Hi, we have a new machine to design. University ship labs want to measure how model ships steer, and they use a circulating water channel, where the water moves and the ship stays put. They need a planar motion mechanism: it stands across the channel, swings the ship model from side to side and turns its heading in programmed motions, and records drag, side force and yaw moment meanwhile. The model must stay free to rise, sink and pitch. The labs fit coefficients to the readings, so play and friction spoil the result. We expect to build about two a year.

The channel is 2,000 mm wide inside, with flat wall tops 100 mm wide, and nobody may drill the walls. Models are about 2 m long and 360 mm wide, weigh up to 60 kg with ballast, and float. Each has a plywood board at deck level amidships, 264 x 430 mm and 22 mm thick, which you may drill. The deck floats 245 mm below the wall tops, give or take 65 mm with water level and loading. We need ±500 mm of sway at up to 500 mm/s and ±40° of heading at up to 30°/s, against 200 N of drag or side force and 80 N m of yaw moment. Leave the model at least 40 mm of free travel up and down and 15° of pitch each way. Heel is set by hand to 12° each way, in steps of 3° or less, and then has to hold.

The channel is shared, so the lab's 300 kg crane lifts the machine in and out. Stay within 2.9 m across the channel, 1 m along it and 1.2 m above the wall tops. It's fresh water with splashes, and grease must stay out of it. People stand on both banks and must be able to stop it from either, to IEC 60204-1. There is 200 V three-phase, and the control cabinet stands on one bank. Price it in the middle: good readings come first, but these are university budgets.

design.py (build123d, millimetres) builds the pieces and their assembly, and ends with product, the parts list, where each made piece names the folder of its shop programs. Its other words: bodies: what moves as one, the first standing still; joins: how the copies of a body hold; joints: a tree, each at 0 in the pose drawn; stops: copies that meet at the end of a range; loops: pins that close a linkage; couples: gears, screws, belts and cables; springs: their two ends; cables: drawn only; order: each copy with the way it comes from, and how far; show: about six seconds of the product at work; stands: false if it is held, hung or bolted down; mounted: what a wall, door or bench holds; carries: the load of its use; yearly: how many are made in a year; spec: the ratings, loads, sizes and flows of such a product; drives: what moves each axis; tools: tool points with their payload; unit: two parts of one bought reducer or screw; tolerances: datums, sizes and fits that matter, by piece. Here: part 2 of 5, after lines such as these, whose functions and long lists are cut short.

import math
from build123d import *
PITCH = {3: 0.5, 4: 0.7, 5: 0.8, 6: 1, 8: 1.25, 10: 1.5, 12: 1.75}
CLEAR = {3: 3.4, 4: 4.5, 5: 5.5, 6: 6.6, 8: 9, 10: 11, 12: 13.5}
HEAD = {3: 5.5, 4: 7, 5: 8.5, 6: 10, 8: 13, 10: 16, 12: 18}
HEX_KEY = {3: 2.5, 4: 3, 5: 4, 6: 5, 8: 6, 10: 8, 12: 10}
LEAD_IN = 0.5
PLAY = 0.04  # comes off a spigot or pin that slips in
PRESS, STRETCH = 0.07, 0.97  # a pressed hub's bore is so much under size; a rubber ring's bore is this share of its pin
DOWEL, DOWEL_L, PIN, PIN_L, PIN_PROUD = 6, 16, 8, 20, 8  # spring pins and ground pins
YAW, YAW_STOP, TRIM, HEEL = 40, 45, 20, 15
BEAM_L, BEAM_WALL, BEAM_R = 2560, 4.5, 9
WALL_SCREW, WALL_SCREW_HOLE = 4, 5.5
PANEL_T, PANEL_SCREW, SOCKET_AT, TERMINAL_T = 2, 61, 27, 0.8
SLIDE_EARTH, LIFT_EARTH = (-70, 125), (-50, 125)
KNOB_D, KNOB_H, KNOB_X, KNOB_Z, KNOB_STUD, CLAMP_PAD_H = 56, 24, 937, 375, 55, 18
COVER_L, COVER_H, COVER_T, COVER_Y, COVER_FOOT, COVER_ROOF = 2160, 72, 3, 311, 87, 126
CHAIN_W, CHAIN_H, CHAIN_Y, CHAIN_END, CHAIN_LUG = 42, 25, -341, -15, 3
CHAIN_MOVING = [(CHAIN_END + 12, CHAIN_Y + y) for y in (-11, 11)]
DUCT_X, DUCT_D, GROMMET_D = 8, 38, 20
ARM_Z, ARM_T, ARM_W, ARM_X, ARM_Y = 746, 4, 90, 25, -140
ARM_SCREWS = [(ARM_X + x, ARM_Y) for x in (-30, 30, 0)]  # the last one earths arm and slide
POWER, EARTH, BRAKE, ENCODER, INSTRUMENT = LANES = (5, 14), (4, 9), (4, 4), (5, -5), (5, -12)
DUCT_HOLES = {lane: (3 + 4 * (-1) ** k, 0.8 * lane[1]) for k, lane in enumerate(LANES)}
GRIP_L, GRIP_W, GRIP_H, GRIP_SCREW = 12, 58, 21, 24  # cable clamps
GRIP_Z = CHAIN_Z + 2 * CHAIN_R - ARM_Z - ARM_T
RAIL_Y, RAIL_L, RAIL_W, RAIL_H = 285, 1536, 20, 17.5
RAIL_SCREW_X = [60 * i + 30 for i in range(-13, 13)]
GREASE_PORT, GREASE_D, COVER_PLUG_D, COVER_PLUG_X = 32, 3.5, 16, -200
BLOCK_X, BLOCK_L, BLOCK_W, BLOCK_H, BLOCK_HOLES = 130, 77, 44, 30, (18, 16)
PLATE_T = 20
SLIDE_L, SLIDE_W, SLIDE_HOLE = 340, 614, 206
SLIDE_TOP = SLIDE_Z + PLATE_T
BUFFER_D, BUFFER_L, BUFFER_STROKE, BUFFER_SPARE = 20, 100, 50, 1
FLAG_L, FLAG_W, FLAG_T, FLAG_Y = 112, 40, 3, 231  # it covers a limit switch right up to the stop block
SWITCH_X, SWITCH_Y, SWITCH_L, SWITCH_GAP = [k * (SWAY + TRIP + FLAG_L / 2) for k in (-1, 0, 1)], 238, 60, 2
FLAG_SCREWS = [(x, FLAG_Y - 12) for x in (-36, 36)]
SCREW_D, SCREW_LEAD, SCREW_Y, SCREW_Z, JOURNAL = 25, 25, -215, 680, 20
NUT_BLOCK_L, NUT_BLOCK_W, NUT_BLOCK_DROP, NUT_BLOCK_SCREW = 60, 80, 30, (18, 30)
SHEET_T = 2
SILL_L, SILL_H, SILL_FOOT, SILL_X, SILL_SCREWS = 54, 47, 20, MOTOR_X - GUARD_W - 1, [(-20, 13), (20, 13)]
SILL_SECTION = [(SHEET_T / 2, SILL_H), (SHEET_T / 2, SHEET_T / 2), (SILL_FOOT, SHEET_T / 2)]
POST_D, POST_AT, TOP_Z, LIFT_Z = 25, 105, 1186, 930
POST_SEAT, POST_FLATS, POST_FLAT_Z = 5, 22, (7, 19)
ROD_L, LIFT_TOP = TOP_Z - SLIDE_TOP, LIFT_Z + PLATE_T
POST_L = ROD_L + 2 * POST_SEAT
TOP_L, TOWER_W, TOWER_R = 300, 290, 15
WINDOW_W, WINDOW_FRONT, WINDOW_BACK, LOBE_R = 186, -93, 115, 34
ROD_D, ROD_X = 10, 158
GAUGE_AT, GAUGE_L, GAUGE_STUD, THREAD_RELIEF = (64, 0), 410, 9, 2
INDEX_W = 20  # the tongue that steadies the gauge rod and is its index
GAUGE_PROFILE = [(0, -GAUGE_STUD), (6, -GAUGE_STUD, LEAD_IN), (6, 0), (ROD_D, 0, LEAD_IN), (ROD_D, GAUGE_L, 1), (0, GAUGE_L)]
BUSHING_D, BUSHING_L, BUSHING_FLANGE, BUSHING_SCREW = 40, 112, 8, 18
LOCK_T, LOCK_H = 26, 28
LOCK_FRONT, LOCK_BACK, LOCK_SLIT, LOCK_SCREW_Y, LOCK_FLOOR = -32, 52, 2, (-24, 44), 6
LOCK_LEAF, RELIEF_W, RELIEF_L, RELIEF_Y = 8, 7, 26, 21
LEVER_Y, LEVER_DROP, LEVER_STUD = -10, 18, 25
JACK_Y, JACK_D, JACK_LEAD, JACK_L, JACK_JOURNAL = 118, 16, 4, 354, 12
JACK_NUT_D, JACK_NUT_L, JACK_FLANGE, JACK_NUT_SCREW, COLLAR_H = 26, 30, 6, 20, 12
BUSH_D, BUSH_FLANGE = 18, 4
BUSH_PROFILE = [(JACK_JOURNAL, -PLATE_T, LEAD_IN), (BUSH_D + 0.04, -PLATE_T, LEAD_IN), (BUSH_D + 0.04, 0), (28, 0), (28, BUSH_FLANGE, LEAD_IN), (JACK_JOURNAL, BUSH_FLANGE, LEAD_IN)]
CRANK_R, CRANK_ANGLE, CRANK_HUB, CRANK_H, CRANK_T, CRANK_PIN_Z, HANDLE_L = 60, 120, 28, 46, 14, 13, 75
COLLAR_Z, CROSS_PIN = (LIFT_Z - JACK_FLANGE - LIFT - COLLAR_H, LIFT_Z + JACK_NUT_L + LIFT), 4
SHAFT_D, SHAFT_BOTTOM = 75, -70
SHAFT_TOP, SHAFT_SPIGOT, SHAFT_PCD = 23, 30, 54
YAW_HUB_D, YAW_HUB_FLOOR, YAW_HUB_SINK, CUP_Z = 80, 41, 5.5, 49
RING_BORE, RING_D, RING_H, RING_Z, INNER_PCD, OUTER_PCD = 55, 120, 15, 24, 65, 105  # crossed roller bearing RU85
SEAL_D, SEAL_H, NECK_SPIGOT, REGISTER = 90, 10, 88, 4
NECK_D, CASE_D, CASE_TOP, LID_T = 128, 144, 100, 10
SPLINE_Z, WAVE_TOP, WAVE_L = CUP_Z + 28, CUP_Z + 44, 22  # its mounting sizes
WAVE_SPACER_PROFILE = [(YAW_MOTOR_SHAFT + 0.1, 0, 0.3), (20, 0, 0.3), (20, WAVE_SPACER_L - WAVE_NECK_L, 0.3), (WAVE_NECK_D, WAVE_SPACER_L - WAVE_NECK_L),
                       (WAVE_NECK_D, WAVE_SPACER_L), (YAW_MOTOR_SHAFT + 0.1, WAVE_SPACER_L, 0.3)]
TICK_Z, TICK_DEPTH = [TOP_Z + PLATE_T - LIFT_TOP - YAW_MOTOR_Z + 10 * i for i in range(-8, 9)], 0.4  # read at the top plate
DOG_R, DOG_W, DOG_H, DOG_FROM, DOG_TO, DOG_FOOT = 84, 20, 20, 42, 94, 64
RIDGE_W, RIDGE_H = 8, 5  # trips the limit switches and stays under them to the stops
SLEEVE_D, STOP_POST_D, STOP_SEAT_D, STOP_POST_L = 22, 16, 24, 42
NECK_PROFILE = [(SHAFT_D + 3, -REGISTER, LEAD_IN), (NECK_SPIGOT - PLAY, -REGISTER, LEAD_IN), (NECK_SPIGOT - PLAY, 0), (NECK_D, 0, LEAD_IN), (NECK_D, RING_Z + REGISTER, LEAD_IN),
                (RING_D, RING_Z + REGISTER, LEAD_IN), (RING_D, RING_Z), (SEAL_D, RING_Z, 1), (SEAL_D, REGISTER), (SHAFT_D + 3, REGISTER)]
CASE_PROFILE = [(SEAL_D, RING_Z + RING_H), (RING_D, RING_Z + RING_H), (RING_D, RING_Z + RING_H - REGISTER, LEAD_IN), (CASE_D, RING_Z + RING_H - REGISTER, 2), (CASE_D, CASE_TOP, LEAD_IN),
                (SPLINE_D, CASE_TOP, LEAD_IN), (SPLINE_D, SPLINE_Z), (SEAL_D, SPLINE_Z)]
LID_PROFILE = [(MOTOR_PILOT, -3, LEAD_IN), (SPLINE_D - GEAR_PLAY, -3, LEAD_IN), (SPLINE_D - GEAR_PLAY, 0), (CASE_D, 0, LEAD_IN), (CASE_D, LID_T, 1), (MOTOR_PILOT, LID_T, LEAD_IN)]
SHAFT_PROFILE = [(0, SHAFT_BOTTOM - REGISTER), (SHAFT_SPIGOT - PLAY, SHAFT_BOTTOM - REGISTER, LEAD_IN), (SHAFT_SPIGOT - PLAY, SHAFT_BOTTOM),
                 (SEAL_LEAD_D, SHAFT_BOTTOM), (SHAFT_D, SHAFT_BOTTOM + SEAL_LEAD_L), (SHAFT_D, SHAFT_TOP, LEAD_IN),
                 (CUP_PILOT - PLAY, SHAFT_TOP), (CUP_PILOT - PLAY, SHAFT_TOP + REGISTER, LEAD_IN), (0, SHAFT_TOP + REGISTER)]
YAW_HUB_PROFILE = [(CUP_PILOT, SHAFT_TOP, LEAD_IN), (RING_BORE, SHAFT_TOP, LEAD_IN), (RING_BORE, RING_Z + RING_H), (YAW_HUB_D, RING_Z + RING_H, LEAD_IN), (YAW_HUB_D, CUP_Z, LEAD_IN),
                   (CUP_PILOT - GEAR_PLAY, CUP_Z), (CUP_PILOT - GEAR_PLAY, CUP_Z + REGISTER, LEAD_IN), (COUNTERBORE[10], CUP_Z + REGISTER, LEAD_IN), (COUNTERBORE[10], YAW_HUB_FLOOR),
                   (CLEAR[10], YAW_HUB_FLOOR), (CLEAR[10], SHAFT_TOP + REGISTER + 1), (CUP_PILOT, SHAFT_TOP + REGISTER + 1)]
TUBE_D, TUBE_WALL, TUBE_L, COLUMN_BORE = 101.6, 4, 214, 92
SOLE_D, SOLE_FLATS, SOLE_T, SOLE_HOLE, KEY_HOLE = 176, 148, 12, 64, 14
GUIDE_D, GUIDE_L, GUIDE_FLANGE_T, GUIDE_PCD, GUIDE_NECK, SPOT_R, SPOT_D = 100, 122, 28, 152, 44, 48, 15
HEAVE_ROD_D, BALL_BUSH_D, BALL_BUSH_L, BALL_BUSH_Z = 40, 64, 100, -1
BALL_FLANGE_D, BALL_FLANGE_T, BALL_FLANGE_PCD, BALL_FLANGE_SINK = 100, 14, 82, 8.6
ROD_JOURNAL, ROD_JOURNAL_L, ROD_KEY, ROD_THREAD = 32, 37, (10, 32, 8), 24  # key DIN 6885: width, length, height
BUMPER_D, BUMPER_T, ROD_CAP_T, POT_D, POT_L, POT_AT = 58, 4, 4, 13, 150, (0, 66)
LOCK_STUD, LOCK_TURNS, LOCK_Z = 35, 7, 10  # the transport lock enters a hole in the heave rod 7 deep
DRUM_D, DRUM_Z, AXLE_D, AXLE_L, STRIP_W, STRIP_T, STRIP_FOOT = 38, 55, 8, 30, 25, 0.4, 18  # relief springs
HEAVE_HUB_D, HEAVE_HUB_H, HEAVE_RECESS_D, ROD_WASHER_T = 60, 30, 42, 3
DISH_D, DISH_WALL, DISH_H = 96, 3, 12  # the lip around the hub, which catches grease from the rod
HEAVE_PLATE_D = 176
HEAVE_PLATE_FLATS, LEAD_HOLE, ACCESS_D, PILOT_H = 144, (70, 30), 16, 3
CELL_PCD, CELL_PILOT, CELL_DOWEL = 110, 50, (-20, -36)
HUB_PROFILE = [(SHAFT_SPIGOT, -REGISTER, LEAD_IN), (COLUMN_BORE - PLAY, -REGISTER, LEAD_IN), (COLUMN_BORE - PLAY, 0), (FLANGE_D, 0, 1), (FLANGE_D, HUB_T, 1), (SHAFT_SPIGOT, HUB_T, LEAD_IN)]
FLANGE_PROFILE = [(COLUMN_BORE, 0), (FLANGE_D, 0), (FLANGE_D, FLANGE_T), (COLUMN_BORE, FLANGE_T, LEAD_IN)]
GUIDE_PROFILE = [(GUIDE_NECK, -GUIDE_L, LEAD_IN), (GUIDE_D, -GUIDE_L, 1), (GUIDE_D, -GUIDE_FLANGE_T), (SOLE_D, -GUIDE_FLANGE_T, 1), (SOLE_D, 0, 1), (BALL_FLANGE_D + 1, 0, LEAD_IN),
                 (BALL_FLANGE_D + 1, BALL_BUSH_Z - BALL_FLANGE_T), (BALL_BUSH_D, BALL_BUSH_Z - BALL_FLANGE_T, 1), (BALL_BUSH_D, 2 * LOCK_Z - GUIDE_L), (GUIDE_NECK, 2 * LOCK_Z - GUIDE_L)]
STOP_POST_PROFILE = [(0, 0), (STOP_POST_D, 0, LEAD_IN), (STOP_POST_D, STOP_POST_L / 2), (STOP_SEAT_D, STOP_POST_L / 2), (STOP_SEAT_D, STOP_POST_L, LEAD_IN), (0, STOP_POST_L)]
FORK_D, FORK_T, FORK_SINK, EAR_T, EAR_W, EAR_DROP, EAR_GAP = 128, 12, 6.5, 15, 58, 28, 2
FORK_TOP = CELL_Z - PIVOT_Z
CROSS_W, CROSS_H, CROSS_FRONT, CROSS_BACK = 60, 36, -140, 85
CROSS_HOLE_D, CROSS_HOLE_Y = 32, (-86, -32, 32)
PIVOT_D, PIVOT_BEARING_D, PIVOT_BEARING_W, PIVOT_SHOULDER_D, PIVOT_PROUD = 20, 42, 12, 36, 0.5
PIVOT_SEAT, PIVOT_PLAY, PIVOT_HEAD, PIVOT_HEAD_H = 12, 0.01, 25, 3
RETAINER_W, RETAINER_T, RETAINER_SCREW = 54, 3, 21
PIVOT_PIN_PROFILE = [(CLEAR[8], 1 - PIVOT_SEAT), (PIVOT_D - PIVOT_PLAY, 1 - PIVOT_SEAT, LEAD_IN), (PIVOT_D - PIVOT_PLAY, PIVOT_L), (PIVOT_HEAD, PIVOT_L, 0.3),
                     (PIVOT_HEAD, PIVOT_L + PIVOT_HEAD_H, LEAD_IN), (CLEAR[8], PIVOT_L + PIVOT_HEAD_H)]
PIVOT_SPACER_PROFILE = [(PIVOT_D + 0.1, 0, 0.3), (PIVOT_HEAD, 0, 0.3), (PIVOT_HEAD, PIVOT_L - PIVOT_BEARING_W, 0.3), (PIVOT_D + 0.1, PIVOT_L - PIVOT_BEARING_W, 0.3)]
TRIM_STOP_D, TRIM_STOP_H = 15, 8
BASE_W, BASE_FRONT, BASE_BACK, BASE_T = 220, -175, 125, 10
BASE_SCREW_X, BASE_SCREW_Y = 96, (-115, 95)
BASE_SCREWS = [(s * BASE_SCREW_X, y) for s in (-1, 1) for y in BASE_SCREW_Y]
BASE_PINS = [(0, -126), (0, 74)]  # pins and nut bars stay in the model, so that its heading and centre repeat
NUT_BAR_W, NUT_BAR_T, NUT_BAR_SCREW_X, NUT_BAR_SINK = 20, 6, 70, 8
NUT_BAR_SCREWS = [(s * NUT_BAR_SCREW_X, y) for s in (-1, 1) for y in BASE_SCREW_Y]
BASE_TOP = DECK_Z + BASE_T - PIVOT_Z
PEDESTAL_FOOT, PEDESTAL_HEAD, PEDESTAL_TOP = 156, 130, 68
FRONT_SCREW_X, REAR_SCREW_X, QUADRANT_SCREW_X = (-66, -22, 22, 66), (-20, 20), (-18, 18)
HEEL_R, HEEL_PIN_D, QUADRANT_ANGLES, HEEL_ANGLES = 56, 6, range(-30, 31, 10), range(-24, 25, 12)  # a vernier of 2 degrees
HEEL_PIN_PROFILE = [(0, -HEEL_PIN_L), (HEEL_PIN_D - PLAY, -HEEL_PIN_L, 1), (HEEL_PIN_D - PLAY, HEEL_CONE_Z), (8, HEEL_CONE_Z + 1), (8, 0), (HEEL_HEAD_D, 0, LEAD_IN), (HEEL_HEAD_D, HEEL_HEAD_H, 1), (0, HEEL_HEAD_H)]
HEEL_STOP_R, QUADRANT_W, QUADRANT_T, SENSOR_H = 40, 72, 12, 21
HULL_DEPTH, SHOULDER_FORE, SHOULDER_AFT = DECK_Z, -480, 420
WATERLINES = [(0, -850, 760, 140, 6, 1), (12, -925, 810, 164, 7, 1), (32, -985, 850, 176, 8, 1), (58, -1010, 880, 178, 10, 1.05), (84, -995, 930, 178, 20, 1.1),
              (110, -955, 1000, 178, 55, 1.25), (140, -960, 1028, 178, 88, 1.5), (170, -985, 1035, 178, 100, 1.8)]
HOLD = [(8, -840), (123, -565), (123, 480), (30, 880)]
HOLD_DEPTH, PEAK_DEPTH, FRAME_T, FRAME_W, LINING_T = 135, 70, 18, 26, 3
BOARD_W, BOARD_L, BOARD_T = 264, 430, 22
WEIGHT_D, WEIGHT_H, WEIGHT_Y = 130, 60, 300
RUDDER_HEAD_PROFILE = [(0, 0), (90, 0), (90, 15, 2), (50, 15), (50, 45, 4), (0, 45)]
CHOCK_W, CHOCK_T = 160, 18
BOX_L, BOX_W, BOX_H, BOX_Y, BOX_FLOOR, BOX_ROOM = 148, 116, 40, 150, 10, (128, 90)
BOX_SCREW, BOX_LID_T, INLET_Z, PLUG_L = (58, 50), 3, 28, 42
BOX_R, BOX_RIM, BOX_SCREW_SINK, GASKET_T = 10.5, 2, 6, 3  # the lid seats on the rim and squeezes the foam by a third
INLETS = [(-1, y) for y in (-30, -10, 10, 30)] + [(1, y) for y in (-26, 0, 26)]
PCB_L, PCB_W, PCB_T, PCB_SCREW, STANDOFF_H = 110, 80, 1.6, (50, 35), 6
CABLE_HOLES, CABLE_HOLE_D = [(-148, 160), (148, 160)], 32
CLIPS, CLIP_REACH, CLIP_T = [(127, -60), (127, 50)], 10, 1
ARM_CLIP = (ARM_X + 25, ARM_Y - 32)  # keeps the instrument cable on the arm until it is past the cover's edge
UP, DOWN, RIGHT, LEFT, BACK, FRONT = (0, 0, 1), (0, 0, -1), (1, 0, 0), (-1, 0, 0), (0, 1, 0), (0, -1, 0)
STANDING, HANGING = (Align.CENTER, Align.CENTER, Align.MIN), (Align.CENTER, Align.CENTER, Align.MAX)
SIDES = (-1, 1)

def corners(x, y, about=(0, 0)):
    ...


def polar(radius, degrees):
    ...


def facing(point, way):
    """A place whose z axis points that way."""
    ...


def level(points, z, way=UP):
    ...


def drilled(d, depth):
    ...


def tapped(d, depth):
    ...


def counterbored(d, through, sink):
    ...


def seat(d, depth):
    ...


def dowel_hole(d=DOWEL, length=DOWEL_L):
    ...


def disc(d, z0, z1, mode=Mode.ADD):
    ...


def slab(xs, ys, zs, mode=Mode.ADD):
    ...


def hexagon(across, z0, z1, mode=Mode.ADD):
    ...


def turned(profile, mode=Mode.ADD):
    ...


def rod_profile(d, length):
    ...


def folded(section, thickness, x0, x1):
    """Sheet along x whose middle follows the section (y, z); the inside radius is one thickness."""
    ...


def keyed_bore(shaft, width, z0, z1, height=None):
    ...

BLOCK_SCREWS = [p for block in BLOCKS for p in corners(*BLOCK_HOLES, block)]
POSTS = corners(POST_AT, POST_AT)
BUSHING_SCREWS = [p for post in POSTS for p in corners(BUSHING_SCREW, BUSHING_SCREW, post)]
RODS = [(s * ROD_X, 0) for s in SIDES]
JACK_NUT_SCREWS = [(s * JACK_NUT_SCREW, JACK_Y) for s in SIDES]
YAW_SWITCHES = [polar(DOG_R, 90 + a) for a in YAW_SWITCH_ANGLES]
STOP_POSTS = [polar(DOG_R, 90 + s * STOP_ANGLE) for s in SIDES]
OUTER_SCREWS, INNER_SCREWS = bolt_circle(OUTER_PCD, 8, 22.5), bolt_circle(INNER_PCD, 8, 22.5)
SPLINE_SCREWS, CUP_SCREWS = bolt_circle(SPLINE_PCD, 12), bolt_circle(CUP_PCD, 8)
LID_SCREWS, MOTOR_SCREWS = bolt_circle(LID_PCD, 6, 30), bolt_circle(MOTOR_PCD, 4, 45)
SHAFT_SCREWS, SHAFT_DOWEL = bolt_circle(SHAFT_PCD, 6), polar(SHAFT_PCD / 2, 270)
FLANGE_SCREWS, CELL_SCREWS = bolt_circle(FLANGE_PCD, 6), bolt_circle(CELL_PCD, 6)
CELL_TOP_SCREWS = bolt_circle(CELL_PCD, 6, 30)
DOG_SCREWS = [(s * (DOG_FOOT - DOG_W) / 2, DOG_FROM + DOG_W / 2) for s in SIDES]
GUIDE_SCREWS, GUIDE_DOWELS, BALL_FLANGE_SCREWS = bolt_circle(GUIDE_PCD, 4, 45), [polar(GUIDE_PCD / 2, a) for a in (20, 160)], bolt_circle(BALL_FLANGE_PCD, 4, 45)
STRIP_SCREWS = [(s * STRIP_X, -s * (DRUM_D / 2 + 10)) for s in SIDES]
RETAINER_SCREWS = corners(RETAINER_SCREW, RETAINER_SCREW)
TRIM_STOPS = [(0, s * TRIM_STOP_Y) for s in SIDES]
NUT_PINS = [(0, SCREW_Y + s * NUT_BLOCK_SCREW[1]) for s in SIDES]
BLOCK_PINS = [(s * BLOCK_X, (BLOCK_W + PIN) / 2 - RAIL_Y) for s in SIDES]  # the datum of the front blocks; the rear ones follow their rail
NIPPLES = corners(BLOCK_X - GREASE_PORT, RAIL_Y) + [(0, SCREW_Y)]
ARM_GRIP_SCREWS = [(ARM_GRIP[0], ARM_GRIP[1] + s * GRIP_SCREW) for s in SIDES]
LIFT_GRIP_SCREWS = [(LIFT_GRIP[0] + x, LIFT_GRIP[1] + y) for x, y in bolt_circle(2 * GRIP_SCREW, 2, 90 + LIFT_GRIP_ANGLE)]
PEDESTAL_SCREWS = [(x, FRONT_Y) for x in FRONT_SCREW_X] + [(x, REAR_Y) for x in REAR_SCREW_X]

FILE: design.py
def make_guard_sill():
    """Shuts the slot by which the guard drops over the screw."""
    with BuildPart() as sill:
        folded(SILL_SECTION, SHEET_T, -SILL_L / 2, SILL_L / 2)
        with Locations(*level(SILL_SCREWS, SHEET_T)):
            drilled(CLEAR[4], SHEET_T)
    return sill.part


# Slide and tower

def make_slide_plate():
    with BuildPart() as plate:
        with BuildSketch():
            RectangleRounded(SLIDE_L, SLIDE_W, 6)
            Circle(SLIDE_HOLE / 2, mode=Mode.SUBTRACT)
            with Locations(*CABLE_HOLES):
                Circle(CABLE_HOLE_D / 2, mode=Mode.SUBTRACT)
        extrude(amount=PLATE_T)
        with Locations(*level(BLOCK_SCREWS, PLATE_T)):
            counterbored(5, PLATE_T, 9)
        with Locations(*level(corners(*NUT_BLOCK_SCREW, (0, SCREW_Y)), PLATE_T)):
            counterbored(6, PLATE_T, 10)
        with Locations(*level(corners(*BOX_SCREW, (0, BOX_Y)), PLATE_T)):
            counterbored(5, PLATE_T, BOX_SCREW_SINK)
        with Locations(*level(RODS, PLATE_T)):
            drilled(CLEAR[5], PLATE_T)
        with Locations(*level(CLIPS, PLATE_T)):
            tapped(4, 9)
        with Locations(*level(POSTS, PLATE_T)):
            drilled(CLEAR[10], PLATE_T)
            seat(POST_D, POST_SEAT)
        with Locations(*level(ARM_SCREWS + FLAG_SCREWS + [SLIDE_EARTH], PLATE_T)):
            drilled(5, PLATE_T)
        with Locations(*level(NIPPLES, PLATE_T)):
            drilled(6, PLATE_T)
        with Locations(*level(NUT_PINS + BLOCK_PINS, PLATE_T)):
            drilled(PIN, PLATE_T)
    return plate.part


def make_switch_flag():
    with BuildPart() as flag:
        with BuildSketch():
            RectangleRounded(FLAG_L, FLAG_W, 2)
            with Locations(*[(x, y - FLAG_Y) for x, y in FLAG_SCREWS]):
                Circle(CLEAR[5] / 2, mode=Mode.SUBTRACT)
        extrude(amount=FLAG_T)
    return flag.part


def make_arm_spacer():
    with BuildPart() as spacer:
        with BuildSketch():
            RectangleRounded(ARM_W, 40, 4)
            with Locations(*[(x - ARM_X, 0) for x, _ in ARM_SCREWS]):
                Circle(CLEAR[5] / 2, mode=Mode.SUBTRACT)
        extrude(amount=ARM_Z - SLIDE_TOP)
    return spacer.part


def make_chain_arm():
    with BuildPart() as arm:
        with BuildSketch():
            with Locations((0, 20)):
                RectangleRounded(ARM_W, 22 + ARM_Y - CHAIN_Y + GRIP_W / 2, 4, align=(Align.CENTER, Align.MAX))
            with Locations(*[(x - ARM_X, y - ARM_Y) for x, y in ARM_SCREWS]):
                Circle(3, mode=Mode.SUBTRACT)
            with Locations((-ARM_X, SCREW_Y - ARM_Y)):
                Circle(COVER_PLUG_D / 2, mode=Mode.SUBTRACT)  # over the ball nut's nipple
        extrude(amount=ARM_T)
        with Locations(*[(x - ARM_X, y - ARM_Y, ARM_T) for x, y in CHAIN_MOVING + ARM_GRIP_SCREWS + [ARM_CLIP]]):
            drilled(WALL_SCREW, ARM_T)
    return arm.part


def tapped_rod(d, length, thread, depth):
    turned(rod_profile(d, length))
    with Locations(facing((0, 0, 0), DOWN), facing((0, 0, length), UP)):
        tapped(thread, depth)


def make_post():
    """Linear shafting that is sold chromed and then ground to g6; its skin is left as it comes."""
    with BuildPart() as post:
        tapped_rod(POST_D, POST_L, 10, 26)
        for s in SIDES:
            slab((s * POST_FLATS / 2, s * POST_D), (-POST_D, POST_D), POST_FLAT_Z, Mode.SUBTRACT)
    return post.part


def make_lock_rod():
    with BuildPart() as rod:
        tapped_rod(ROD_D, ROD_L, 5, 12)
    return rod.part


def thread_relief(d):
    turned([(d - 1.4 * PITCH[d], 0), (d - 1.4 * PITCH[d], -THREAD_RELIEF), (d + 1, -THREAD_RELIEF), (d + 1, 0)], Mode.SUBTRACT)


def make_gauge_rod():
    with BuildPart() as rod:
        turned(GAUGE_PROFILE)
        thread_relief(6)
        with Locations(*[(0, -ROD_D / 2, z) for z in TICK_Z]):
            Box(ROD_D, 2 * TICK_DEPTH, 1, mode=Mode.SUBTRACT)
    return rod.part


def make_top_plate():
    with BuildPart() as plate:
        with BuildSketch() as outline:
            RectangleRounded(TOP_L, TOWER_W, TOWER_R)
            SlotCenterToCenter(2 * ROD_X, 18)
            fillet([v for v in outline.vertices() if abs(v.Y) < 10 and math.isclose(abs(v.X), TOP_L / 2)], 7)
        extrude(amount=PLATE_T)
        with BuildSketch() as window:
            with Locations((0, WINDOW_FRONT)):
                Rectangle(WINDOW_W, WINDOW_BACK - WINDOW_FRONT, align=(Align.CENTER, Align.MIN))
            with Locations((0, JACK_Y)):
                Circle(LOBE_R, mode=Mode.SUBTRACT)
            fillet(window.vertices(), 24)
            SlotCenterPoint((WINDOW_W / 2, 0), GAUGE_AT, INDEX_W, mode=Mode.SUBTRACT)
            fillet([v for v in window.vertices() if abs(v.Y) < INDEX_W and math.isclose(v.X, WINDOW_W / 2)], 11)
        extrude(amount=PLATE_T, mode=Mode.SUBTRACT)
        with Locations(*level(POSTS, 0, DOWN)):
            drilled(CLEAR[10], PLATE_T)
            seat(POST_D, POST_SEAT)
        with Locations(*level(RODS, PLATE_T)):
            drilled(CLEAR[5], PLATE_T)
        with Locations((0, JACK_Y, PLATE_T)):
            seat(BUSH_D, PLATE_T)
        with Locations((*GAUGE_AT, PLATE_T)):
            drilled(ROD_D + 1, PLATE_T)
    return plate.part


def make_lift_plate():
    with BuildPart() as plate:
        with BuildSketch() as outline:
            RectangleRounded(TOWER_W, TOWER_W, TOWER_R)
            with Locations((0, 20 - TOWER_W / 2)):
                Circle(45)
            fillet([v for v in outline.vertices() if v.Y < 0 and abs(v.X) < POST_AT], 24)
        extrude(amount=-PLATE_T)
        seat(NECK_SPIGOT, PLATE_T)
        with Locations(*POSTS):
            seat(BUSHING_D, PLATE_T)
        with Locations((0, JACK_Y)):
            drilled(JACK_NUT_D + 1, PLATE_T)
        with Locations(*BUSHING_SCREWS, *JACK_NUT_SCREWS, LIFT_EARTH):
            drilled(5, PLATE_T)
        with Locations(*LIFT_GRIP_SCREWS):
            tapped(4, 11)
        with Locations(*OUTER_SCREWS):
            drilled(CLEAR[5], PLATE_T)
        with Locations(*STOP_POSTS):
            drilled(CLEAR[10], PLATE_T)
        with Locations(*YAW_SWITCHES):
            drilled(12, PLATE_T)
        with Locations(*[facing((s * TOWER_W / 2, y, -PLATE_T / 2), (s, 0, 0)) for s in SIDES for y in LOCK_SCREW_Y]):
            tapped(5, 12)
    return plate.part


def make_right_lock_block():
    """A slit clamp on the edge of the lift plate, which the lever draws shut on the lock rod; its outer jaw springs on a leaf."""
    rod = ROD_X - TOWER_W / 2
    with BuildPart() as block:
        slab((0, LOCK_T), (LOCK_FRONT, LOCK_BACK), (-LOCK_H, 0))
        with Locations((rod, 0)):
            seat(ROD_D + 0.1, LOCK_H)
        slab((rod - LOCK_SLIT / 2, rod + LOCK_SLIT / 2), (LOCK_FRONT, RELIEF_Y), (-LOCK_H, 0), Mode.SUBTRACT)
        with BuildSketch():
            with Locations((LOCK_T - LOCK_LEAF - RELIEF_W / 2, RELIEF_Y)):
                SlotOverall(RELIEF_L, RELIEF_W, rotation=90)
        extrude(amount=-LOCK_H, mode=Mode.SUBTRACT)
        with Locations(facing((LOCK_T, LEVER_Y, -LEVER_DROP), RIGHT)):
            drilled(6, LOCK_T)
            drilled(CLEAR[6], LOCK_T - rod)
        with Locations(*[facing((LOCK_T, y, -PLATE_T / 2), RIGHT) for y in LOCK_SCREW_Y]):
            counterbored(5, LOCK_T, LOCK_T - LOCK_FLOOR)
    return block.part


def make_left_lock_block():
    right = make_right_lock_block()
    with BuildPart() as block:
        mirror(right, Plane.YZ)
    return block.part


def make_screw_bush():
    with BuildPart() as bush:
        turned(BUSH_PROFILE)
    return bush.part


def make_crank():
    with BuildPart() as crank:
        with BuildSketch(Plane.XY.offset(CRANK_H)):
            SlotCenterPoint((CRANK_R / 2, 0), (CRANK_R, 0), CRANK_HUB)
        extrude(amount=-CRANK_T)
        disc(CRANK_HUB, 0, CRANK_H - CRANK_T)
        with Locations(facing((0, 0, 0), DOWN)):
            seat(JACK_JOURNAL, CRANK_H)
        with Locations((CRANK_R, 0, CRANK_H)):
            drilled(6, CRANK_T)
        with Locations(facing((0, CRANK_HUB / 2, CRANK_PIN_Z), BACK)):
            drilled(CROSS_PIN, CRANK_HUB)
    return crank.part


# Yaw drive and column

def make_bearing_housing():
    with BuildPart() as housing:
        turned(NECK_PROFILE)
        with Locations(*level(OUTER_SCREWS, RING_Z)):
            drilled(CLEAR[5], RING_Z)
    return housing.part


def make_gear_case():
    with BuildPart() as case:
        turned(CASE_PROFILE)
        with Locations(*level(OUTER_SCREWS, RING_Z + RING_H, DOWN)):
            tapped(5, 13)
        with Locations(*level(SPLINE_SCREWS, SPLINE_Z)):
            tapped(5, 12)
        with Locations(*level(LID_SCREWS, CASE_TOP)):
            tapped(5, 13)
    return case.part


def make_motor_flange():
    with BuildPart() as flange:
        turned(LID_PROFILE)
        with Locations(*level(LID_SCREWS, LID_T)):
            counterbored(5, LID_T, 5)
        with Locations(*level(MOTOR_SCREWS + [GAUGE_AT], LID_T)):
            Hole(3)
    return flange.part


def make_yaw_shaft():
    with BuildPart() as shaft:
        turned(SHAFT_PROFILE)
        with Locations(*level(CUP_SCREWS, SHAFT_TOP), *level(SHAFT_SCREWS, SHAFT_BOTTOM, DOWN)):
            tapped(8, 16)
        with Locations((0, 0, SHAFT_TOP + REGISTER)):
            tapped(10, 19)
        with Locations(*level([SHAFT_DOWEL], SHAFT_BOTTOM, DOWN)):
            dowel_hole()
    return shaft.part


def make_yaw_hub():
    """Screwed to the tapped inner ring from above; the shaft hangs under it, and the flexspline's screws clamp all three."""
    with BuildPart() as hub:
        turned(YAW_HUB_PROFILE)
        with Locations(*level(INNER_SCREWS, CUP_Z)):
            counterbored(5, CUP_Z - RING_Z - RING_H, YAW_HUB_SINK)
        with Locations(*level(CUP_SCREWS, CUP_Z)):
            drilled(CLEAR[8], CUP_Z - SHAFT_TOP)
    return hub.part


def make_wave_spacer():
    """Sets the wave generator off the shoulder of the motor's shaft."""
    with BuildPart() as spacer:
        turned(WAVE_SPACER_PROFILE)
    return spacer.part


def make_shaft_flange():
    with BuildPart() as flange:
        turned(HUB_PROFILE)
        with Locations(*SHAFT_SCREWS):
            Hole(CLEAR[8] / 2)
        with Locations(*FLANGE_SCREWS):
            Hole(3)
        with Locations(*DOG_SCREWS):
            Hole(4)
        with Locations(SHAFT_DOWEL):
            Hole(DOWEL / 2 + 0.1)
    return flange.part


def make_yaw_dog():
    with BuildPart() as dog:
        with BuildSketch() as outline:
            with Locations((0, DOG_FROM)):
                Rectangle(DOG_FOOT, DOG_W, align=(Align.CENTER, Align.MIN))
                Rectangle(DOG_W, DOG_TO - DOG_FROM, align=(Align.CENTER, Align.MIN))
            fillet([v for v in outline.vertices() if abs(v.X) < DOG_W and math.isclose(v.Y, DOG_FROM + DOG_W)], 6.5)
        extrude(amount=DOG_H)
        slab((-RIDGE_W / 2, RIDGE_W / 2), (2 * DOG_R - DOG_TO, DOG_TO), (DOG_H, DOG_H + RIDGE_H))
        with Locations(*level(DOG_SCREWS, DOG_H)):
            counterbored(8, DOG_H, 9)
    return dog.part


def make_stop_post():
    with BuildPart() as post:
        turned(STOP_POST_PROFILE)
        with Locations((0, 0, STOP_POST_L)):
            tapped(10, 13)
    return post.part


def make_column_flange():
    with BuildPart() as flange:
        turned(FLANGE_PROFILE)
        with Locations(*FLANGE_SCREWS):
            Hole(CLEAR[6] / 2)
    return flange.part


def make_column_sole():
    with BuildPart() as sole:
        with BuildSketch():
            Circle(SOLE_D / 2)
            Rectangle(SOLE_D, SOLE_FLATS, mode=Mode.INTERSECT)
            SlotCenterPoint((0, SOLE_FLATS / 2), POT_AT, POT_D + 3, mode=Mode.SUBTRACT)
        extrude(amount=SOLE_T)
        Hole(SOLE_HOLE / 2)
        with Locations(*FLANGE_SCREWS):
            Hole(KEY_HOLE / 2)  # for the column's screws with their driver
        with Locations(*GUIDE_SCREWS):
            Hole(4)
        with Locations(*GUIDE_DOWELS):
            Hole(DOWEL / 2 + 0.1)
    return sole.part


def make_column_tube():
    with BuildPart() as tube:
        disc(TUBE_D, 0, TUBE_L)
        Hole(TUBE_D / 2 - TUBE_WALL)
    return tube.part


# Heave guide

def make_heave_guide():
    with BuildPart() as guide:
        turned(GUIDE_PROFILE)
        with Locations(*GUIDE_DOWELS):
            dowel_hole()
        with Locations(*GUIDE_SCREWS):
            drilled(CLEAR[8], GUIDE_FLANGE_T)
        with Locations(*level(BALL_FLANGE_SCREWS, BALL_BUSH_Z - BALL_FLANGE_T)):
            tapped(8, 17)
        with Locations(POT_AT):
            drilled(POT_D, GUIDE_FLANGE_T)
        with Locations(facing((0, SOLE_D / 2, -GUIDE_FLANGE_T / 2), BACK)):
            drilled(6, SOLE_D / 2 - POT_AT[1])
        with Locations(facing((0, -SPOT_R, LOCK_Z - GUIDE_L), FRONT)):
            Cylinder(SPOT_D / 2, GUIDE_D / 2 - SPOT_R + 1, align=STANDING, mode=Mode.SUBTRACT)
            drilled(8, SPOT_R)
        with Locations(*[facing((s * SPOT_R, 0, DRUM_Z - GUIDE_L), (s, 0, 0)) for s in SIDES]):
            Cylinder(SPOT_D / 2, GUIDE_D / 2 - SPOT_R + 1, align=STANDING, mode=Mode.SUBTRACT)
            drilled(6, SPOT_R / 2)
    return guide.part


def make_rod_cap():
    with BuildPart() as cap:
        disc(BUMPER_D, 0, ROD_CAP_T)
        Hole(CLEAR[12] / 2)
    return cap.part


def make_heave_plate(keyway=True):
    """Its hub is warmed to 120 C and pressed on the heave rod's h6 journal, over a key and up to the shoulder; a washer on the rod's end keeps it captive."""
    floor = HEAVE_HUB_H - ROD_JOURNAL_L + LEAD_IN
    with BuildPart() as plate:
        with BuildSketch():
            Circle(HEAVE_PLATE_D / 2)
            Rectangle(HEAVE_PLATE_D, HEAVE_PLATE_FLATS, mode=Mode.INTERSECT)
        extrude(amount=-PLATE_T)
        disc(CELL_PILOT - PLAY, -PLATE_T - PILOT_H, -PLATE_T)
        chamfer(plate.edges().sort_by(Axis.Z)[0], LEAD_IN)
        disc(HEAVE_HUB_D, 0, HEAVE_HUB_H)
        turned([(DISH_D - 2 * DISH_WALL, 0), (DISH_D, 0), (DISH_D, DISH_H), (DISH_D - 2 * DISH_WALL, DISH_H)])
        disc(HEAVE_RECESS_D, -PLATE_T - PILOT_H, floor, Mode.SUBTRACT)
        with Locations((0, 0, HEAVE_HUB_H)):
            seat(ROD_JOURNAL - PRESS, HEAVE_HUB_H - floor)
        if keyway:
            keyed_bore(ROD_JOURNAL - PRESS, ROD_KEY[0], floor, HEAVE_HUB_H, ROD_KEY[2])
        with Locations(*CELL_TOP_SCREWS):
            counterbored(6, PLATE_T, 8)
        with Locations(POT_AT, *STRIP_SCREWS):
            tapped(4, 10)
        with Locations(LEAD_HOLE, *GUIDE_SCREWS):
            drilled(ACCESS_D, PLATE_T)  # for the pitch sensor's plug, and for the guide's screws with their driver
        with Locations(*level([CELL_DOWEL], -PLATE_T, DOWN)):
            drilled(DOWEL + 0.2, DOWEL_L / 2 + 1)  # blind, so that the dish stays tight
    return plate.part


# Gimbal

def fixed_seat():
    """For the bearing that a retainer clamps on a shoulder."""
    drilled(PIVOT_SHOULDER_D, EAR_T)
    seat(PIVOT_BEARING_D, PIVOT_BEARING_W - PIVOT_PROUD)
    with Locations(*RETAINER_SCREWS):
        drilled(4, EAR_T)


def make_gimbal_fork():
    inside = CROSS_W / 2 + EAR_GAP
    with BuildPart() as fork:
        disc(FORK_D, FORK_TOP - FORK_T, FORK_TOP)
        disc(CELL_PILOT - PLAY, FORK_TOP, FORK_TOP + PILOT_H)
        chamfer(fork.edges().sort_by(Axis.Z)[-1], LEAD_IN)
        for s in SIDES:
            slab((s * inside, s * (inside + EAR_T)), (-EAR_W / 2, EAR_W / 2), (-EAR_DROP, FORK_TOP - FORK_T))
        with Locations(facing((-inside - EAR_T, 0, 0), LEFT)):
            fixed_seat()
        with Locations(facing((inside + EAR_T, 0, 0), RIGHT)):
            seat(PIVOT_BEARING_D, EAR_T)
            with Locations(*RETAINER_SCREWS):
                drilled(4, EAR_T)
        with Locations(*level(CELL_SCREWS, FORK_TOP - FORK_T, DOWN)):
            counterbored(6, FORK_T, FORK_SINK)
        with Locations((*CELL_DOWEL, FORK_TOP)):
            drilled(DOWEL + 0.2, FORK_T)
        with Locations(*level(TRIM_STOPS, FORK_TOP)):
            drilled(4, FORK_T)
    return fork.part


CROSS_ENDS = [((-CROSS_W / 2, 0, 0), LEFT), ((CROSS_W / 2, 0, 0), RIGHT), ((0, CROSS_FRONT, 0), FRONT), ((0, CROSS_BACK, 0), BACK)]


def make_gimbal_cross():
    with BuildPart() as cross:
        slab((-CROSS_W / 2, CROSS_W / 2), (CROSS_FRONT, CROSS_BACK), (-CROSS_H / 2, CROSS_H / 2))
        with Locations(*[(0, y) for y in CROSS_HOLE_Y]):
            Hole(CROSS_HOLE_D / 2)
        with Locations(*[facing(*end) for end in CROSS_ENDS]):
            tapped(8, 27)
            seat(PIVOT_D, PIVOT_SEAT)
        with Locations(facing(*CROSS_ENDS[0])):
            drilled(8, CROSS_W)
        with Locations(*level([(x, CROSS_FRONT + QUADRANT_T / 2) for x in QUADRANT_SCREW_X], CROSS_H / 2)):
            drilled(CLEAR[5], CROSS_H)
    return cross.part


def make_pivot_pin():
    with BuildPart() as pin:
        turned(PIVOT_PIN_PROFILE)
    return pin.part


def retainer_flange():
    with BuildSketch(mode=Mode.PRIVATE) as outline:
        RectangleRounded(RETAINER_W, RETAINER_W, 6)
        with Locations(*RETAINER_SCREWS):
            Circle(CLEAR[4] / 2, mode=Mode.SUBTRACT)
    extrude(outline.sketch, RETAINER_T)


def make_pivot_retainer():
    with BuildPart() as retainer:
        retainer_flange()
        Hole(PIVOT_SHOULDER_D / 2)
    return retainer.part


def make_pivot_spacer():
    with BuildPart() as spacer:
        turned(PIVOT_SPACER_PROFILE)
    return spacer.part


def make_front_pedestal():
    with BuildPart() as pedestal:
        with BuildSketch(Plane.XZ) as outline:
            Polygon((-PEDESTAL_FOOT / 2, BASE_TOP), (PEDESTAL_FOOT / 2, BASE_TOP), (PEDESTAL_HEAD / 2, PEDESTAL_TOP), (-PEDESTAL_HEAD / 2, PEDESTAL_TOP), align=None)
            fillet(outline.vertices().group_by(Axis.Y)[-1], 16)
            with Locations(*[(s * 42, 22) for s in SIDES]):
                SlotOverall(60, 24, rotation=90, mode=Mode.SUBTRACT)
            SlotArc(Edge.make_circle(HEEL_STOP_R, start_angle=90 - HEEL, end_angle=90 + HEEL), HEAD[5] + 1, mode=Mode.SUBTRACT)
        extrude(amount=EAR_T / 2, both=True)
        with Locations(facing((0, -EAR_T / 2, 0), FRONT)):
            seat(PIVOT_BEARING_D, EAR_T)
            with Locations(*[polar(HEEL_R, 90 + a) for a in HEEL_ANGLES]):
                drilled(8, EAR_T)
        with Locations(*level([(x, 0) for x in FRONT_SCREW_X], BASE_TOP, DOWN)):
            tapped(6, 15)
    return pedestal.part


def make_rear_pedestal():
    with BuildPart() as pedestal:
        slab((-CROSS_W / 2, CROSS_W / 2), (-EAR_T / 2, EAR_T / 2), (BASE_TOP, EAR_DROP))
        fillet(pedestal.edges().filter_by(Axis.Y).group_by(Axis.Z)[-1], 8)
        with Locations(facing((0, EAR_T / 2, 0), BACK)):
            fixed_seat()
        with Locations(*level([(x, 0) for x in REAR_SCREW_X], BASE_TOP, DOWN)):
            tapped(6, 15)
    return pedestal.part


def make_heel_quadrant():
    with BuildPart() as quadrant:
        slab((-QUADRANT_W / 2, QUADRANT_W / 2), (-QUADRANT_T / 2, QUADRANT_T / 2), (CROSS_H / 2, HEEL_R + 9))
        fillet(quadrant.edges().filter_by(Axis.Y).group_by(Axis.Z)[-1], 12)
        with Locations(facing((0, -QUADRANT_T / 2, 0), FRONT)), Locations(*[polar(HEEL_R, 90 + a) for a in QUADRANT_ANGLES]):
            seat(HEEL_PIN_D, QUADRANT_T)
        with Locations(facing((0, -QUADRANT_T / 2, HEEL_STOP_R), FRONT)):
            drilled(5, QUADRANT_T)
        with Locations(*level([(x, 0) for x in QUADRANT_SCREW_X], CROSS_H / 2, DOWN)):
            tapped(5, 12)
    return quadrant.part


def make_heel_pin():
    with BuildPart() as pin:
        turned(HEEL_PIN_PROFILE)
        thread_relief(8)
    return pin.part


def make_hull_plate():
    with BuildPart() as plate:
        with BuildSketch():
            with Locations((0, BASE_FRONT)):
                RectangleRounded(BASE_W, BASE_BACK - BASE_FRONT, 8, align=(Align.CENTER, Align.MIN))
            with Locations((0, (BASE_FRONT + BASE_BACK) / 2)):
                RectangleRounded(120, 170, 20, mode=Mode.SUBTRACT)
            with Locations(BASE_PINS[0]):
                SlotCenterToCenter(4, PIN + PLAY, rotation=90, mode=Mode.SUBTRACT)
        extrude(amount=BASE_T)
        with Locations(*level(BASE_PINS[1:], 0, DOWN)):
            seat(PIN, BASE_T)
        with Locations(*level(BASE_SCREWS, BASE_T)):
            drilled(CLEAR[6], BASE_T)
        with Locations(*level(PEDESTAL_SCREWS, 0, DOWN)):
            counterbored(6, BASE_T, 6.5)
    return plate.part


def make_nut_bar():
    """It stays under the model's board, so that the hull screws are worked from above alone."""
    with BuildPart() as bar:
        with BuildSketch():
            RectangleRounded(BASE_W, NUT_BAR_W, 4)
        extrude(amount=NUT_BAR_T)
        with GridLocations(2 * BASE_SCREW_X, 0, 2, 1):
            Hole(3)
        with GridLocations(2 * NUT_BAR_SCREW_X, 0, 2, 1):
            Hole(2.5)
    return bar.part


# Amplifier

def make_amplifier_box():
    with BuildPart() as box:
        with BuildSketch():
            RectangleRounded(BOX_L, BOX_W, BOX_R)
        extrude(amount=BOX_H)
        with BuildSketch(Plane.XY.offset(BOX_FLOOR)):
            RectangleRounded(*BOX_ROOM, BOX_R - BOX_RIM)
        extrude(amount=BOX_H, mode=Mode.SUBTRACT)
        with BuildSketch(Plane.XY.offset(BOX_H)):
            RectangleRounded(BOX_L - 2 * BOX_RIM, BOX_W - 2 * BOX_RIM, BOX_R - BOX_RIM)
        extrude(amount=-BOX_RIM, mode=Mode.SUBTRACT)
        with Locations(*level(corners(*BOX_SCREW), BOX_H - BOX_RIM)):
            tapped(4, 10)
        with Locations(*level(corners(*BOX_SCREW), 0, DOWN)):
            tapped(5, 13)
        with Locations(*level(corners(*PCB_SCREW), BOX_FLOOR)):
            tapped(3, 6)
        with Locations(*[facing((s * BOX_L / 2, y, INLET_Z), (s, 0, 0)) for s, y in INLETS]):
            drilled(12, (BOX_L - BOX_ROOM[0]) / 2)
    return box.part


def make_lid_gasket():
    with BuildPart() as gasket:
        with BuildSketch():
            RectangleRounded(BOX_L - 2 * BOX_RIM - 1, BOX_W - 2 * BOX_RIM - 1, BOX_R - BOX_RIM)
            RectangleRounded(*BOX_ROOM, BOX_R - BOX_RIM, mode=Mode.SUBTRACT)
            with Locations(*corners(*BOX_SCREW)):
                Circle(CLEAR[4] / 2, mode=Mode.SUBTRACT)
        extrude(amount=GASKET_T)
    return gasket.part


def make_box_lid():
    with BuildPart() as lid:
        with BuildSketch():
            RectangleRounded(BOX_L, BOX_W, BOX_R)
            with Locations(*corners(*BOX_SCREW)):
                Circle(CLEAR[4] / 2, mode=Mode.SUBTRACT)
        extrude(amount=BOX_LID_T)
    return lid.part


def make_amplifier_board():
    with BuildPart() as board:
        with BuildSketch():
            Rectangle(PCB_L, PCB_W)
            with Locations(*corners(*PCB_SCREW)):
                Circle(1.6, mode=Mode.SUBTRACT)
        extrude(amount=PCB_T)
    return board.part


# Ship model; heights from its deck

def waterline(height, stem, stern, half, transom, fullness):
    z = height - HULL_DEPTH
    run = [(half - (half - transom) * t ** 3, SHOULDER_AFT + (stern - SHOULDER_AFT) * t) for t in (1, 0.75, 0.5, 0.25, 0)]
    middle = [(half, SHOULDER_AFT + (SHOULDER_FORE - SHOULDER_AFT) * k / 5) for k in range(1, 5)]
    entrance = [(half * c ** (2 / fullness), SHOULDER_FORE + (stem - SHOULDER_FORE) * s) for c, s in (polar(1, a) for a in range(0, 90, 15))]
    side = run + middle + entrance
    points = [(x, y, z) for x, y in side] + [(0, stem, z)] + [(-x, y, z) for x, y in reversed(side)]
    return Face(Wire([Edge.make_spline([Vector(p) for p in points], parameters=list(range(len(points)))), Edge.make_line(points[-1], points[0])]))

def hold(inset, mode):
    side = [(x - inset, y) for x, y in HOLD]
    side[0], side[-1] = (side[0][0], side[0][1] + inset), (side[-1][0], side[-1][1] - inset)
    with BuildSketch(mode=Mode.PRIVATE) as hatch:
        Polygon(*side, *[(-x, y) for x, y in reversed(side)], align=None)
    extrude(hatch.sketch, inset - PEAK_DEPTH, mode=mode)
    slab((-side[1][0], side[1][0]), (HOLD[1][1] + inset, HOLD[2][1] - inset), (inset - HOLD_DEPTH, 0), mode)


def make_hull():
    lines = [waterline(*row) for row in WATERLINES]
    with BuildPart() as hull:
        loft(lines)
        hold(0, Mode.SUBTRACT)
        Box(BOARD_W, BOARD_L, BOARD_T, align=HANGING, mode=Mode.SUBTRACT)
    return hull.part


def make_hull_lining():
    with BuildPart() as lining:
        hold(0, Mode.ADD)
        hold(LINING_T, Mode.SUBTRACT)
        Box(BOARD_W, BOARD_L, BOARD_T, align=HANGING, mode=Mode.SUBTRACT)
    return lining.part


def make_hull_board():
    with BuildPart() as board:
        Box(BOARD_W, BOARD_L, BOARD_T, align=HANGING)
        with Locations(*BASE_SCREWS):
            drilled(CLEAR[6], BOARD_T)
        with Locations(*NUT_BAR_SCREWS):
            counterbored(5, BOARD_T, NUT_BAR_SINK)
        with Locations(*BASE_PINS):
            drilled(PIN - 2 * PLAY, PIN_L - PIN_PROUD)
    return board.part


def make_hull_frame():
    with BuildPart() as frame:
        Box(2 * (HOLD[1][0] - LINING_T), FRAME_T, HOLD_DEPTH - LINING_T, align=HANGING)
        with Locations((0, 0, -FRAME_W)):
            Box(2 * (HOLD[1][0] - FRAME_W), FRAME_T, HOLD_DEPTH - 2 * FRAME_W, align=HANGING, mode=Mode.SUBTRACT)
    return frame.part


def make_deck_pad(size):
    with BuildPart() as pad:
        Box(*size, align=STANDING)
    return pad.part


def make_rudder_head():
    with BuildPart() as head:
        turned(RUDDER_HEAD_PROFILE)
    return head.part


def make_ballast_chock():
    with BuildPart() as chock:
        Box(CHOCK_W, CHOCK_W, CHOCK_T, align=STANDING)
        Hole(WEIGHT_D / 2 + 0.25)
    return chock.part


def make_trim_weight():
    with BuildPart() as weight:
        turned([(0, 0), (WEIGHT_D, 0, 3), (WEIGHT_D, WEIGHT_H, 6), (20, WEIGHT_H), (20, WEIGHT_H + 14), (36, WEIGHT_H + 14, 3), (36, WEIGHT_H + 26, 3), (0, WEIGHT_H + 26)])
    return weight.part


# Bought parts

def make_cap_screw(d, length):
    with BuildPart() as screw:
        turned([(0, -length), (d, -length, 0.1 * d), (d, 0), (HEAD[d], 0), (HEAD[d], d, 0.08 * d), (0, d)])
        hexagon(HEX_KEY[d], 0.45 * d, d, Mode.SUBTRACT)
    return screw.part


def make_button_screw(d, length):
    with BuildPart() as screw:
        turned([(0, -length), (d, -length, 0.1 * d), (d, 0), (1.9 * d, 0), (1.9 * d, 0.1 * d), (1.5 * d, 0.35 * d), (0.8 * d, 0.55 * d), (0, 0.55 * d)])
        hexagon(0.6 * d, 0.2 * d, d, Mode.SUBTRACT)
    return screw.part


def make_set_screw(d, length):
    with BuildPart() as screw:
        turned([(0, -length), (d, -length, 0.12 * d), (d, 0), (0, 0)])
        hexagon(d / 2, -0.4 * length, 0, Mode.SUBTRACT)
    return screw.part


def make_shoulder_screw():
    top = AXLE_L + 5.5
    with BuildPart() as screw:
        turned([(0, -11), (6, -11, 0.6), (6, 0), (AXLE_D, 0), (AXLE_D, AXLE_L), (13, AXLE_L), (13, top, 0.5), (0, top)])
        hexagon(4, top - 3.3, top, Mode.SUBTRACT)
    return screw.part


def make_nut(d, across, height):
    with BuildPart() as nut:
        hexagon(across, 0, height)
        Hole(d / 2)
    return nut.part


def make_ground_pin(d):
    with BuildPart() as pin:
        turned(rod_profile(d, PIN_L))
    return pin.part


def make_ring(bore, d, height):
    with BuildPart() as ring:
        disc(d, 0, height)
        Hole(bore / 2)
    return ring.part


def make_spring_pin(d, length):
    """As fitted: it is 0.5 larger when free."""
    with BuildPart() as pin:
        turned([(0.6 * d, 0), (d, 0, LEAD_IN), (d, length, LEAD_IN), (0.6 * d, length)])
        slab((0, d), (-0.2, 0.2), (0, length), Mode.SUBTRACT)
    return pin.part


def make_key(shaft, width, length, height=None):
    with BuildPart() as key:
        with BuildSketch(Plane((0, shaft / 2 - 0.6 * (height or width), 0), x_dir=UP, z_dir=BACK)):
            SlotOverall(length, width)
        extrude(amount=height or width)
    return key.part


def make_grommet(hole, wall):
    with BuildPart() as grommet:
        turned([(hole - 4, -wall - 2), (hole + 2, -wall - 2, 1), (hole + 2, -wall), (hole, -wall), (hole, 0), (hole + 6, 0), (hole + 6, 2, 1), (hole - 4, 2, 1)])
    return grommet.part


def make_chain_grommet():
    wall = BEAM_WALL + COVER_T
    with BuildPart() as grommet:
        turned([(0, -wall - 2), (DUCT_D + 2, -wall - 2, 1), (DUCT_D + 2, -wall), (DUCT_D, -wall), (DUCT_D, 0), (DUCT_D + 6, 0), (DUCT_D + 6, 2, 1), (DUCT_D - 4, 2, 1), (DUCT_D - 4, -COVER_T), (0, -COVER_T)])
        for (d, _), at in DUCT_HOLES.items():
            with Locations(at):
                Hole(d / 2)
    return grommet.part


def make_cable_clamp():
    # Its two halves are drawn shut and in one piece
    with BuildPart() as clamp:
        Box(GRIP_L, GRIP_W, GRIP_H, align=STANDING)
        with Locations(*[(0, s * GRIP_SCREW) for s in SIDES]):
            Hole(CLEAR[4] / 2)
        for d, y in LANES:
            with Locations(facing((GRIP_L / 2, y, GRIP_Z), RIGHT)):
                drilled(d, GRIP_L)
    return clamp.part


def make_cover_plug():
    with BuildPart() as plug:
        turned([(0, -COVER_T - 1), (COVER_PLUG_D + 1, -COVER_T - 1, 0.5), (COVER_PLUG_D + 1, -COVER_T), (COVER_PLUG_D, -COVER_T), (COVER_PLUG_D, 0), (COVER_PLUG_D + 4, 0), (COVER_PLUG_D + 4, 1, 0.5), (0, 1)])
    return plug.part


def make_grease_nipple():
    with BuildPart() as nipple:
        disc(6, -5, 0)
        hexagon(7, 0, 3)
        turned([(0, -5), (2, -5), (2, 1.5), (5, 3), (0, 3)], Mode.SUBTRACT)
    return nipple.part


def make_lifting_eye():
    with BuildPart() as eye:
        turned([(0, -20), (12, -20, 1), (12, 0), (30, 0), (30, 3), (20, 9), (0, 9)])
        with Locations((0, 0, 27.5)):
            Torus(21, 6, rotation=(90, 0, 0))
    return eye.part


def make_levelling_foot():
    with BuildPart() as foot:
        turned([(0, 0), (70, 0, 1), (70, 14, 2), (30, 18), (12, 18), (12, 70, 1), (0, 70)])
        hexagon(14, 18, 23)
    return foot.part


def make_clamp_knob():
    with BuildPart() as knob:
        disc(KNOB_D, 6, KNOB_H)
        fillet(knob.edges().filter_by(GeomType.CIRCLE), 5)
        with PolarLocations(KNOB_D / 2 + 4, 7):
            Hole(7)
        turned([(0, -KNOB_STUD), (12, -KNOB_STUD, 1), (12, 0), (24, 0), (26, 6), (0, 6)])
    return knob.part


def make_clamp_pad():
    # A ball joint lets its face stand still on the wall; it is drawn in one piece
    with BuildPart() as pad:
        turned([(0, 0), (32, 0, 1), (32, 6), (20, 10), (20, CLAMP_PAD_H, 1), (12, CLAMP_PAD_H), (12, 8), (0, 8)])
    return pad.part


def make_panel_socket():
    with BuildPart() as socket:
        turned([(0, -22), (16, -22), (16, -12), (20, -12), (20, 0), (30, 0), (30, 3, 1), (23, 3), (23, 18, 1), (18, 18), (18, 6), (0, 6)])
        slab((-1, 1), (7, 10), (6, 17))
    return socket.part


def make_earth_terminal():
    with BuildPart() as terminal:
        disc(10, 0, TERMINAL_T)
        slab((-2, 2), (4, 9), (0, TERMINAL_T))
        slab((-2, 2), (9, 16), (0, 4))
        Hole(2.65)
    return terminal.part


def make_stop_button():
    with BuildPart() as button:
        turned([(0, -40), (20, -40), (20, -12), (22, -12), (22, 0), (30, 0), (30, 10, 1), (18, 10), (18, 18), (40, 18, 1), (40, 27), (30, 32), (0, 34)])
    return button.part


def make_rail():
    with BuildPart() as rail:
        Box(RAIL_L, RAIL_W, RAIL_H, align=STANDING)
        with Locations(*[(0, s * RAIL_W / 2, 10) for s in SIDES]):
            Box(RAIL_L, 4, 4, rotation=(45, 0, 0), mode=Mode.SUBTRACT)
        with Locations(*[(x, 0, RAIL_H) for x in RAIL_SCREW_X]):
            drilled(6, RAIL_H)
            drilled(9.5, 8.5)
    return rail.part


def make_rail_block():
    with BuildPart() as block:
        slab((-BLOCK_L / 2, BLOCK_L / 2), (1 - BLOCK_W / 2, BLOCK_W / 2 - 1), (4.6, BLOCK_H - 1))
        slab((-25, 25), (-BLOCK_W / 2, BLOCK_W / 2), (4.6, BLOCK_H))
        Box(BLOCK_L, RAIL_W + 0.1, RAIL_H + 0.05, align=STANDING, mode=Mode.SUBTRACT)
        with Locations(*[(0, s * RAIL_W / 2, 10) for s in SIDES]):
            Box(BLOCK_L, 3.9, 3.9, rotation=(45, 0, 0))
        with Locations(*level(corners(*BLOCK_HOLES), BLOCK_H)):
            drilled(5, 6)
        with Locations(*[(s * GREASE_PORT, 0, BLOCK_H) for s in SIDES]):
            Cylinder(5, 1, align=HANGING)  # the sealed top ports of the end caps; only the one under a nipple is opened
            drilled(GREASE_D, 3)
    return block.part


def make_buffer():
    # Its rod stays out within the sway's range; it is drawn in one piece
    with BuildPart() as buffer:
        turned([(0, -BUFFER_L), (BUFFER_D, -BUFFER_L, 1), (BUFFER_D, 0, 1), (6, 0), (6, BUFFER_STROKE, 0.5), (0, BUFFER_STROKE)])
    return buffer.part


def make_pitch_buffer():
    with BuildPart() as buffer:
        turned([(0, -10), (4, -10, 0.4), (4, 0), (TRIM_STOP_D, 0), (TRIM_STOP_D, TRIM_STOP_H), (0, TRIM_STOP_H)])
    return buffer.part


def make_proximity_switch():
    with BuildPart() as switch:
        turned([(0, -SWITCH_L), (10, -SWITCH_L, 1), (10, 3 - SWITCH_L), (12, 3 - SWITCH_L), (12, 0, 0.5), (0, 0)])
    return switch.part
